Subject: Pocket case for seed capsules and stick wallets

Hello,

We sell steel seed-phrase capsules and USB-stick hardware wallets from our own web shop. Customers carry them loose among their keys, and they come back scratched and full of lint. We want a textured cylindrical case that keeps off scratches, dust and light knocks. It need not be waterproof or fireproof.

One case must take either item: a capsule 20 mm across and 105 mm long, or a wallet of 19 x 12 x 72 mm. The capsule is heavy and must not rattle, so please keep its free play under 1.5 mm, both across and lengthwise.

The case lives in a pocket or bag, hangs from a bunch of keys or stands on a shelf. Without whatever holds the keys, it should be no more than 40 mm across and 140 mm long. Empty, but with the key attachment, it should weigh under 80 g. People will tug at the keys, so it must stand a 50 N pull there without opening or breaking. It will also be left in hot cars, at up to 60 °C.

It should open by hand without a tool, and never by itself. We want a coarse grip over the whole side, with the pattern running on across the joint so that the joint hardly shows when shut.

We expect to sell 300 a year and can't promise a second year. The complete case, key attachment included, should cost us no more than 20 dollars to make, with any tooling paid off in the first year.

We have a small workshop with a lathe, a mill, a laser cutter, and resin and filament printers. We also buy from moulders, die casters, sheet-metal and turning shops, and from the usual hardware and textile suppliers.

Regards,
Product manager

---

**What the contents and the keys demand**

1. *Two shapes in one chamber.* The wallet's diagonal is √(19² + 12²) = 22.5 mm, while the capsule is only 20 mm across. The wallet sets the bore and the capsule sets the play.
2. *The pull.* The 50 N on the keys acts at the edge of the case, so it bends the joint as well as pulling on it.
3. *Heat.* At 60 °C PLA begins to soften. PETG keeps its shape to about 70 °C, so both printed pieces are PETG.

**Holding a capsule still where a wallet must pass**

4. The bore is 23 mm. By itself that gives the capsule 3 mm of play, twice the limit. A liner or a plain 20.8 mm bore would steady the capsule but stop the wallet's corners. Four ribs along the bore leave 20.8 mm clear between them, and the wallet's corners pass beside them. The ribs taper away over the top 6 mm, so the capsule finds its way in.
5. The chamber is 106 mm from floor to ceiling, which leaves the capsule 1 mm of end play.

**A lid that the keys try to pull off**

6. The keys hang from the lid. Hung from the foot, their cord would lie under the case and make it rock on a shelf. The lid's joint therefore carries the pull.
7. A push-on lid loses: if it resists 50 N from the keys, the user needs more than 50 N to open it. A bayonet opens quickly, but it needs a detent, and printed play would leave the joint loose. A screw thread clamps the joint shut. At 2.5 mm pitch on a mean diameter of 27.8 mm its lead angle is 1.6°, far below the friction angle of plastic, so a pull along the axis does not unscrew it.
8. The thread is 28.5 mm outside and 1 mm deep, with 45° flanks that print without support. With 0.3 mm of radial play the ridges overlap by 0.7 mm. A 1.5 mm pitch with the same flanks could be at most 0.75 mm deep, leaving 0.45 mm of overlap. The cap comes free after a little over two turns.
9. The neck is 26.5 mm across with a 1.75 mm wall. At 50 N, 16.5 mm off the axis, it sees 50/136 + 825/790 = 1.4 MPa, which is low against the roughly 20 MPa that PETG bears across printed layers and leaves room for the thread's clamping force. Its root is chamfered.
10. The cap's rim lands on the body's shoulder while the neck's tip is still 0.4 mm below the ceiling, so the visible joint always closes first. The cap's ridge is set in height so that the flanks touch just as the rim lands.
11. Both ridges rise out of their walls over 45° of turn, and the neck runs on a little past its thread as a plain pilot. Both help a slightly tilted cap to start square.

**A grip that crosses the joint**

12. The side carries flat-topped diamonds, 12 round and 3.5 mm high, between grooves at about 21° from level. The groove flanks stand at about 46.5°, so they need no support.
13. The pattern is laid out over the closed case and then divided at the joint, 109.5 mm above the foot. The thread's angular position is fixed to it, so the diamonds meet when the cap is tight.
14. The case is 36 mm across and 122.5 mm long, which is 35 times the height of a diamond. The floor is 12.7 mm thick.

**Tying on a cord without an eye**

15. An eye on the side, with a 2.8 mm hole and 1.5 mm of material outside it, would make the case 40.3 mm wide. On top, it would stop the cap from printing flat on its face. A knotted hole through the roof would let dust in. Instead, a tunnel runs at 45° from the top of the cap out through its side and leaves a bridge at the edge.
16. The cord is 2.2 mm thick and goes through as a fold 4.4 mm wide. The tunnel is 5.4 x 2.8 mm, so the fold passes with 1.0 and 0.6 mm to spare. A shallow oval dish leads into it.
17. The bridge reaches 2.6 mm in from the side and 2.6 mm down from the top, and its edges are rounded to 0.7 mm where the cord bends. About 4.6 mm² remains at its middle, so shear at 50 N is 50/(2 × 4.6) = 5.4 MPa. Bending across the 5.4 mm tunnel governs and isn't worked out yet. That must be done, for 60 °C too, before release; the cap also gets a pull test. A plain patch 7 mm across keeps the grooves from notching the bridge.

**Making 300 a year for 20 dollars each**

18. An injection mould for this shape needs slides for the diamonds and an unscrewing core. At 10,000 dollars, a low figure, it adds 33 dollars to each first-year case. Turned aluminium needs a deep bore and milled diamonds timed to a thread on two pieces, too much machine time for the price. Filament printing needs no tooling.

- **Body:** printed foot down, without supports. Solid, it would weigh over 80 g: about 68 cm³ below the shoulder at 1.27 g/cm³. It therefore has sparse infill, with ten solid layers (2 mm) under the capsule and at the shoulder.
- **Cap:** printed top down, so that the thread opens upward and the top takes the bed's texture. It is solid, with four perimeters, because the bridge carries the keys.
- **Lanyard:** bought finished, with a polyester cord, a crimped zinc end clip, a stainless jump ring and an 18 mm split ring. Making a clip for 300 cases would cost more than a stock lanyard. It is ordered for a 50 N pull.

**Putting it together**

1. Print body and cap, remove any strings and clear the tunnel.
2. Run the cap on and off once. Check that the joint closes and the diamonds line up.
3. Push the lanyard's fold in at the side and out at the top. Pass the clip and rings through the fold and draw the hitch tight round the bridge.
4. Screw on the cap, pull-test the lanyard and pack.

**Check against the brief**

- Contents: met for the capsule, to be tried on the first print for the wallet. The capsule has 0.8 mm of play towards the ribs, up to 1.2 mm between them and 1 mm along, against a limit of 1.5 mm; the wallet's corners clear the bore by only about 0.25 mm as drawn, which a bore printed undersize could use up.
- Size: met, at 36 x 122.5 mm against 40 x 140 mm.
- Mass under 80 g: estimated at 60 to 66 g with lanyard; to be weighed.
- 50 N pull: the neck is worked out, the bridge only in shear. If its bending proves too high, the bridge must be thickened. The lanyard relies on the supplier's rating. The whole path is to be tested.
- 60 °C: PETG is chosen for it; to be tested with a loaded case.
- Opens by hand, never by itself: to be tested. The thread locks itself against a pull along the axis, but a sideways tug of 50 N at the edge turns the cap with 50 × 16.5 = 825 N·mm, which only friction resists. The closing torque this takes, with creep in a hot car, is still to be worked out; if a hand can't give it, the joint needs a catch.
- Dust and light knocks: the closed rim with the thread behind it should keep out dust, but there is no seal. Both are to be tested.
- Stands on a shelf: met, on a flat foot 34 mm across.
- Grip over the whole side: met but for the plain patch at the cord, which the buyer has yet to be asked about.
- Pattern across the joint: to be tested. It matches as drawn, but an error of 0.1 mm in thread height turns the cap by 14°, so the first print must be used to tune it.
- Cost of 20 dollars: not costed. Print time, labour, material and a lanyard quote must first be added up. Printing without tooling, sparse infill and a bought lanyard serve it.

Weak spots that stay open:

- Only 1.1 mm of plastic separates the cord tunnel from the cap's socket.
- A cap started clearly crooked can still cross-thread; a longer pilot would need a taller cap, and is the change to make if trials show it.
- The wallet is shorter than the chamber and will slide lengthwise, by up to 34 mm. Whether it needs a spacer, which isn't in the model yet, is a question for the buyer.
- The floor is thicker than its load needs, and is the first place to save length.

design.py (build123d, millimetres) builds the pieces and their assembly, and ends with product, the parts list, where each made piece names the folder of its shop programs. Its other words: bodies: what moves as one, the first standing still; joins: how the copies of a body hold; joints: a tree, each at 0 in the pose drawn; holds_by: the pair that keeps a setting, or hand, or load; stops: copies that meet at the end of a range; order: each copy with the way it comes from, and how far; show: about six seconds of the product at work; comes_out: pulls right out; slack: loose by nature, but captive; in_place: wound, tied or threaded where it sits; yearly: how many are made in a year; spec: the ratings, loads, sizes and flows of such a product; lead: screwed in along its way.

FILE: design.py
from math import ceil, floor

from build123d import *


CASE_R, CASE_H, CAP_H = 18, 122.5, 13
SEAM = CASE_H - CAP_H
END_BEVEL, SEAM_BEVEL = 1, 0.3

# Knurl: flat-topped diamonds, in rows that run on across the seam
DIAMONDS, ROW, KNURL_DEPTH = 12, 3.5, 0.8
DIAMOND_RISE = 1.9  # height of the uncropped pyramid
ROOT_R = CASE_R - KNURL_DEPTH

# Closure
NECK_R, PITCH, THREAD_DEPTH, TURNS = 13.25, 2.5, 1, 2.4  # thread 28.5 x 2.5 with 45 degree flanks
NECK_H, NECK_BEVEL, TIP_GAP = 8.8, 0.5, 0.4  # the neck runs on past its thread as a plain pilot
PLAY, LEAD_IN = 0.3, 0.2  # radial play; the cap's chamfer reaches this far past the thread's root
NECK_START, CAP_START = 1.4, 0.8  # where each ridge begins above the seam
RAMP = 45  # degrees over which a ridge's end rises out of its wall
CLOCKING = PLAY  # raises the cap's ridge, so that the flanks bear as the rim lands; tuned on a first print (0.1 is 14 degrees)
SINK = 0.05  # each ridge is rooted this far in its wall
CEILING = NECK_H + TIP_GAP

# Chamber: ribs guide the capsule, and the corners of a 19 x 12 stick wallet pass between them
CAPSULE_R, CAPSULE_L, SIDE_PLAY, END_PLAY = 10, 105, 0.4, 1
BORE_R, RIBS, RIB_R, RIB_LEAD = 11.5, 4, 2, 6  # the ribs taper away at the mouth
FLOOR = SEAM + CEILING - CAPSULE_L - END_PLAY

# Cord passage: an oval dish and a tunnel at 45 degrees, which wraps a rounded bridge at the cap's rim
DISH_L, DISH_W, DISH_X = 11, 5.8, 12
DISH_DEPTH, DISH_END = 2.2, 14  # it ends in the tunnel's mouth
TUNNEL_W, TUNNEL_H = 5.4, 2.8  # for the cord's fold
BRIDGE_LEG, BRIDGE_R, RUN_OUT = 3.5, 0.7, 0.1  # the rounding runs out this far beyond top and side
LAND_D = 7  # plain patch behind the hitch, so that no groove notches the bridge

# The lanyard is bought finished: cord, crimped end clip, jump ring and split ring
CORD_D = 2.2
CLIP_W, CLIP_L, CLIP_T = 9.5, 16.2, 4.6
CLIP_TIP_T = 2.8  # thinner at the eye, so that the jump ring swings
CLIP_CORNER, MOUTH_CORNER, CLIP_EDGE = 2.2, 0.6, 0.4
SLOT_L, SLOT_W, SLOT_DROP = 7.6, 2.8, 13.7
POCKET_W, POCKET_T, POCKET_LIP = 6.8, 2.4, 0.2
POCKET_DEPTH, MOUTH_DEPTH = 9, 2.5
CRIMP_W, CRIMP_T = 4.2, 1.9  # the barrel, as closed round both cord ends
TEETH, TOOTH_H, TOOTH_PITCH = 3, 0.3, 2  # on both of its wide walls
LINK_D, LINK_WIRE = 10, 1.6
RING_D, RING_BAND, RING_COIL, RING_CROSSOVER = 18, 1.6, 0.9, 36

CLIP_AT = Location((35.6, 0, 67.2), (0, 14.5, 0))
LINK_AT = Location((34.3, 0, 48.95), (0, 0, -12))
RING_AT = Location((34.2, 0, 38.2), (0, 2, 0))

# The cord's centre line: its fold, one half of the lark's head, and the two legs
STRAND = CORD_D / 2 + 0.05  # from the middle of two strands that lie side by side
FOLD = (20.2, 0, 117.3)
HITCH = [(20, 2.4, 117.8), (19.3, 3.5, 120), (18.6, 2.6, 122.2), (17.4, 1.6, 123.5), (15.9, 1.2, 123.8), (14.6, STRAND, 123.2),
         (14.2, STRAND, 121.9), (14.7, STRAND, 120.5), (16, STRAND, 119.2), (17.5, STRAND, 118.7), (19.3, STRAND, 119.6)]
NEAR_LEG = [(21.8, -STRAND, 120.4), (24.6, -1, 119.3), (26.9, -0.8, 116.3), (28.5, -0.5, 112.1),
            (29.7, -0.4, 103), (29.9, -0.7, 94), (32.2, -1.2, 82.2), (35.4, -0.5, 73.6), (36.9, 0, 67.6)]
FAR_LEG = [(22, STRAND, 121), (25.3, 1, 120.3), (28.3, 0.8, 117.1), (30.5, 0.5, 112.7),
           (31.9, 0.4, 103), (31.8, 0.7, 94), (32.1, 1.2, 81), (32.7, 0.5, 73.1), (33.6, 0, 68.4)]


def knurled(start, height, lower_bevel, upper_bevel, lands=()):
    """The length of the knurled outside that begins at start above the case's foot; lands stay plain."""
    half = 180 / DIAMONDS
    left, right = (Vector(ROOT_R, 0, 0).rotate(Axis.Z, a) for a in (-half, half))
    low, high, apex = (ROOT_R, 0, -ROW / 2), (ROOT_R, 0, ROW / 2), (ROOT_R + DIAMOND_RISE, 0, 0)
    rows = [Location((0, 0, i * ROW / 2 - start), (0, 0, (i + 1) * half))
            for i in range(floor(2 * start / ROW) - 1, ceil(2 * (start + height) / ROW) + 2)]

    def facets(places, corner, point):
        pair = [Face(Wire.make_polygon([side, corner, point])) for side in (left, right)]
        return [row * turn * face for row in places for turn in PolarLocations(0, DIAMONDS) for face in pair]

    pyramids = facets(rows, low, apex) + facets(rows, high, apex)
    ends = facets(rows[:1], low, (0, 0, -ROW)) + facets(rows[-1:], high, (0, 0, ROW))
    with BuildPart() as blank:  # the pyramids' points are cropped by the outside diameter
        with BuildSketch(Plane.XZ):
            Polygon((0, 0), (CASE_R - lower_bevel, 0), (CASE_R, lower_bevel),
                    (CASE_R, height - upper_bevel), (CASE_R - upper_bevel, height), (0, height), align=None)
        revolve(axis=Axis.Z)
        add(Solid(Shell(pyramids + ends)) + lands, mode=Mode.INTERSECT)
    return blank.part


def thread_ridge(root_r, way, start, phase):
    """A right-hand ridge with ramped ends, outward (way 1) or inward (-1); its helix passes +X at the height phase."""
    crest = PITCH / 4 - THREAD_DEPTH / 2
    foot, half = crest + THREAD_DEPTH + SINK, 180 * TURNS - RAMP

    def screwed(angle):
        return Location((0, 0, PITCH * angle / 360), (0, 0, angle))

    with BuildSketch(Plane.XZ) as tooth:
        with Locations(Location((root_r, 0), 90 - 90 * way)):
            Polygon((-SINK, -foot), (THREAD_DEPTH, -crest), (THREAD_DEPTH, crest), (-SINK, foot), align=None)
    with BuildPart() as arc:
        with BuildLine():
            Helix(PITCH, PITCH * half / 360, root_r)
        sweep(tooth.sketch.face(), is_frenet=True)
    lengths = [arc.part, screwed(half) * arc.part]
    for end, turn in ((0, -RAMP), (2 * half, RAMP)):
        with BuildPart() as ramp:
            loft([screwed(end + turn * k / 4) * Pos(-way * (THREAD_DEPTH + SINK) * k / 4, 0) * tooth.sketch.face() for k in range(5)])
        lengths.append(ramp.part)
    return [Pos(0, 0, phase) * screwed(360 * (start - phase) / PITCH + RAMP) * length for length in lengths]


def chamber():
    """The room for the capsule."""
    top = SEAM + NECK_H
    with BuildPart() as rib:
        with BuildSketch(Plane.XZ):
            Polygon((0, 0), (RIB_R, 0), (RIB_R, top - RIB_LEAD), (0, top), align=None)
        revolve(axis=Axis.Z)
    with BuildPart() as room:
        with BuildSketch(Plane.XZ):
            Polygon((0, FLOOR), (BORE_R - END_BEVEL, FLOOR), (BORE_R, FLOOR + END_BEVEL),
                    (BORE_R, top - SEAM_BEVEL), (BORE_R + SEAM_BEVEL, top), (0, top), align=None)
        revolve(axis=Axis.Z)
        with PolarLocations(CAPSULE_R + SIDE_PLAY + RIB_R, RIBS, 180 / RIBS):
            add(rib.part, mode=Mode.SUBTRACT)
    return room.part


def make_body():
    ridge = thread_ridge(NECK_R, 1, NECK_START, 0)
    with BuildPart() as neck:
        with BuildSketch(Plane.XZ):
            Polygon((0, 0), (NECK_R + NECK_BEVEL, 0), (NECK_R, NECK_BEVEL),
                    (NECK_R, NECK_H - NECK_BEVEL), (NECK_R - NECK_BEVEL, NECK_H), (0, NECK_H), align=None)
        revolve(axis=Axis.Z)
        add(ridge)
    blank, room = knurled(0, SEAM, END_BEVEL, SEAM_BEVEL), chamber()
    with BuildPart() as body:
        add([blank, Pos(0, 0, SEAM) * neck.part])
        add(room, mode=Mode.SUBTRACT)
    return body.part


def cord_passage():
    x, z, leg = CASE_R + RUN_OUT, CAP_H + RUN_OUT, BRIDGE_LEG + 2 * RUN_OUT
    with BuildSketch(Plane.XZ) as loop:  # the tunnel's centre line, round the bridge
        Polygon((x, z), (x - leg, z), (x, z - leg), align=None)
        fillet(loop.vertices(), BRIDGE_R)
        offset(amount=TUNNEL_H / 2)
    path = loop.sketch.face().outer_wire()
    with BuildPart() as passage:
        with BuildSketch(Plane(path @ 0, (0, 1, 0), path % 0)):
            SlotOverall(TUNNEL_W, TUNNEL_H)
        sweep(path=path)
        axis = Axis((DISH_X, 0, CAP_H - DISH_DEPTH + DISH_W / 2), (1, 0, 0))
        with BuildSketch(Plane(axis.position, (1, 0, 0), (0, -1, 0))):
            Ellipse(DISH_L / 2, DISH_W / 2)
            with Locations((DISH_END - DISH_X, 0)):
                Rectangle(DISH_L, DISH_W, align=(Align.MAX, Align.MIN), mode=Mode.INTERSECT)
        revolve(axis=axis)
    return passage.part


def make_cap():
    r = NECK_R + THREAD_DEPTH + PLAY
    flat, mouth = NECK_R - NECK_BEVEL, r + LEAD_IN
    ridge = thread_ridge(r, -1, CAP_START, CLOCKING - PITCH / 2)
    with BuildPart() as socket:
        with BuildSketch(Plane.XZ):
            Polygon((0, 0), (r, 0), (r, CEILING - r + flat), (flat, CEILING), (0, CEILING), align=None)
        revolve(axis=Axis.Z)
        add(ridge, mode=Mode.SUBTRACT)
        Cone(mouth + PITCH, mouth - PITCH, 2 * PITCH)
    with BuildPart() as land:
        with BuildSketch(Plane.YZ.offset(NECK_R)):
            with Locations((0, CAP_H - BRIDGE_LEG / 2)):
                Circle(LAND_D / 2)
        extrude(amount=LAND_D)
    blank, passage = knurled(SEAM, CAP_H, SEAM_BEVEL, END_BEVEL, land.solids()), cord_passage()
    with BuildPart() as cap:
        add(blank)
        add([socket.part, passage], mode=Mode.SUBTRACT)
    return cap.part


def make_end_clip():
    with BuildPart() as pocket:
        with BuildSketch():
            SlotOverall(CRIMP_W, CRIMP_T)
        extrude(amount=-POCKET_DEPTH)
        with BuildSketch(Plane.YZ):
            with Locations((0, -(MOUTH_DEPTH + POCKET_DEPTH) / 2)), GridLocations(CRIMP_T, TOOTH_PITCH, 2, TEETH):
                RegularPolygon(TOOTH_H, 4)
        extrude(amount=CRIMP_W, both=True, mode=Mode.SUBTRACT)
        with BuildSketch():
            Rectangle(POCKET_W, POCKET_T)
        extrude(amount=-MOUTH_DEPTH)
    with BuildPart() as clip:
        with BuildSketch(Plane.YZ):  # both faces curve in toward the eye
            with BuildLine():
                crown = TangentArc((CLIP_T / 2, 0), (CLIP_TIP_T / 2, -CLIP_L), tangent=(0, -1))
                Polyline(crown @ 1, (0, -CLIP_L), (0, 0), crown @ 0)
            make_face()
            mirror(about=Plane.YZ)
        extrude(amount=CLIP_W / 2, both=True)
        fillet(clip.edges().filter_by(Axis.Y).group_by(Axis.Z)[0], CLIP_CORNER)
        fillet(clip.edges().filter_by(Axis.Y).group_by(Axis.Z)[-1], MOUTH_CORNER)
        with BuildSketch(Plane.XZ):
            with Locations((0, -SLOT_DROP)):
                SlotOverall(SLOT_L, SLOT_W)
        extrude(amount=CLIP_T, both=True, mode=Mode.SUBTRACT)
        fillet(clip.faces().sort_by(SortBy.AREA)[-2:].edges(), CLIP_EDGE)
        add(pocket.part, mode=Mode.SUBTRACT)
        fillet(clip.faces().sort_by(Axis.Z)[-1].inner_wires()[0].edges(), POCKET_LIP)
    return clip.part


def cord_path():
    halves = []
    for side, leg in ((-1, NEAR_LEG), (1, FAR_LEG)):
        end = [(CLIP_AT * Pos(-side * STRAND, 0, -depth)).position for depth in (POCKET_DEPTH / 3, POCKET_DEPTH * 2 / 3, POCKET_DEPTH - 0.3)]
        halves.append([(x, side * y, z) for x, y, z in HITCH] + leg + end)
    with BuildLine() as path:
        Spline(*halves[0][::-1], FOLD, *halves[1])
    return path.edge()


def make_cord():
    path = cord_path()
    with BuildPart() as cord:
        with BuildSketch(Plane(path @ 0, z_dir=path % 0)):
            Circle(CORD_D / 2)
        sweep(path=[path.trim(i / 40, (i + 1) / 40) for i in range(40)])
    return cord.part


def make_jump_ring():
    with BuildPart() as link:
        Torus((LINK_D - LINK_WIRE) / 2, LINK_WIRE / 2, rotation=(0, 90, 0))
    return link.part


def make_split_ring():
    with BuildSketch(Plane.YZ) as wire:
        with Locations((0, (RING_D - RING_BAND) / 2)):
            RectangleRounded(RING_COIL - 0.02, RING_BAND, RING_COIL / 3)
    crossover = [Location((0, k * RING_COIL / 4, 0), (0, k * RING_CROSSOVER / 4, 0)) * wire.sketch.face() for k in range(-2, 3)]
    with BuildPart() as ring:  # two flat coils, joined by the crossover
        loft(crossover)
        revolve(crossover[0], -Axis.Y, 360 - RING_CROSSOVER)
        revolve(crossover[-1], Axis.Y, 360 - RING_CROSSOVER)
    return ring.part


if __name__ == "__main__":
    assembly = Compound(children=[
        Location((0, 0, 0)) * make_body(),  # Body-1
        Location((0, 0, SEAM)) * make_cap(),  # Cap-1
        Location((0, 0, 0)) * make_cord(),  # Cord-1
        CLIP_AT * make_end_clip(),  # End clip-1
        LINK_AT * make_jump_ring(),  # Jump ring-1
        RING_AT * make_split_ring(),  # Split ring-1
    ])

CREAM = "#e6d39a plastic"
LINK_REACH = Vector(0, 0, (LINK_D - LINK_WIRE) / 2)
OPEN = 5 * 360
PULL = 50  # newtons on the lanyard
LANYARD = f"key lanyard, {CORD_D} mm cord loop with crimped end and {RING_D} mm split ring, {PULL} N"

product = {
    "name": "Knurled screw-cap case with lanyard",
    "yearly": 300,
    "pieces": {
        "Body": {"folder": "body", "material": "PETG", "finish": CREAM},
        "Cap": {"folder": "cap", "material": "PETG", "finish": CREAM},
        "End clip": {"bought": LANYARD, "material": "zinc", "finish": "nickel", "grams": 3},
        "Cord": {"bought": LANYARD, "material": "polyester cord", "finish": "black fabric", "grams": 0.8},
        "Jump ring": {"bought": LANYARD, "material": "stainless spring steel 301", "finish": "stainless steel", "grams": 0.4},
        "Split ring": {"bought": LANYARD, "material": "spring steel", "finish": "nickel", "grams": 1},
    },
    "bodies": {"case": ["Body-1"], "cap": ["Cap-1", "Cord-1", "End clip-1"], "link": ["Jump ring-1"], "ring": ["Split ring-1"]},
    "joins": [["Cord-1", "Cap-1", "tie"], ["End clip-1", "Cord-1", "crimp"]],
    "joints": [
        {"name": "unscrew", "type": "screw", "on": "case", "moves": "cap", "at": [0, 0, SEAM], "axis": [0, 0, 1],
         "pitch": PITCH, "range": [0, OPEN], "comes_out": True, "holds_by": ["Cap-1", "Body-1"]},  # the self-locking thread clamps rim to shoulder
        {"name": "link swing", "type": "hinge", "on": "cap", "moves": "link", "at": LINK_AT.position + LINK_REACH, "axis": LINK_AT.x_axis.direction, "slack": True},
        {"name": "ring swing", "type": "hinge", "on": "link", "moves": "ring", "at": LINK_AT.position - LINK_REACH, "axis": [0, 1, 0], "slack": True},
    ],
    "stops": [{"joint": "unscrew", "at": 0, "between": ["Cap-1", "Body-1"]}],
    "order": [
        {"put": ["Body-1"]},
        {"group": "lanyard cap", "steps": [
            {"put": ["Cap-1"]},
            {"put": ["Cord-1", "End clip-1", "Jump ring-1", "Split ring-1"], "in_place": "tied"},  # the fold goes under the bridge, clip and rings through the fold
        ]},
        {"put": ["@lanyard cap"], "from": [0, 0, 1], "travel": 12, "lead": PITCH, "at": [0, 0, SEAM]},
    ],
    "show": [
        {"move": {"unscrew": OPEN, "ring swing": -15}, "seconds": 2.5},
        {"move": {"ring swing": 15}, "seconds": 1},
        {"move": {"unscrew": 0, "ring swing": 0}, "seconds": 2.5},
    ],
    "spec": {"size": [None, 2 * CASE_R, CASE_H], "grams": 60,
             "loads": [{"on": "Cap-1", "newtons": PULL, "way": [0, 0, 1], "at": [CASE_R - 1.5, 0, CASE_H - 1.5]},
                       {"on": "Split ring-1", "newtons": PULL, "way": [0, 0, -1]}]},
}
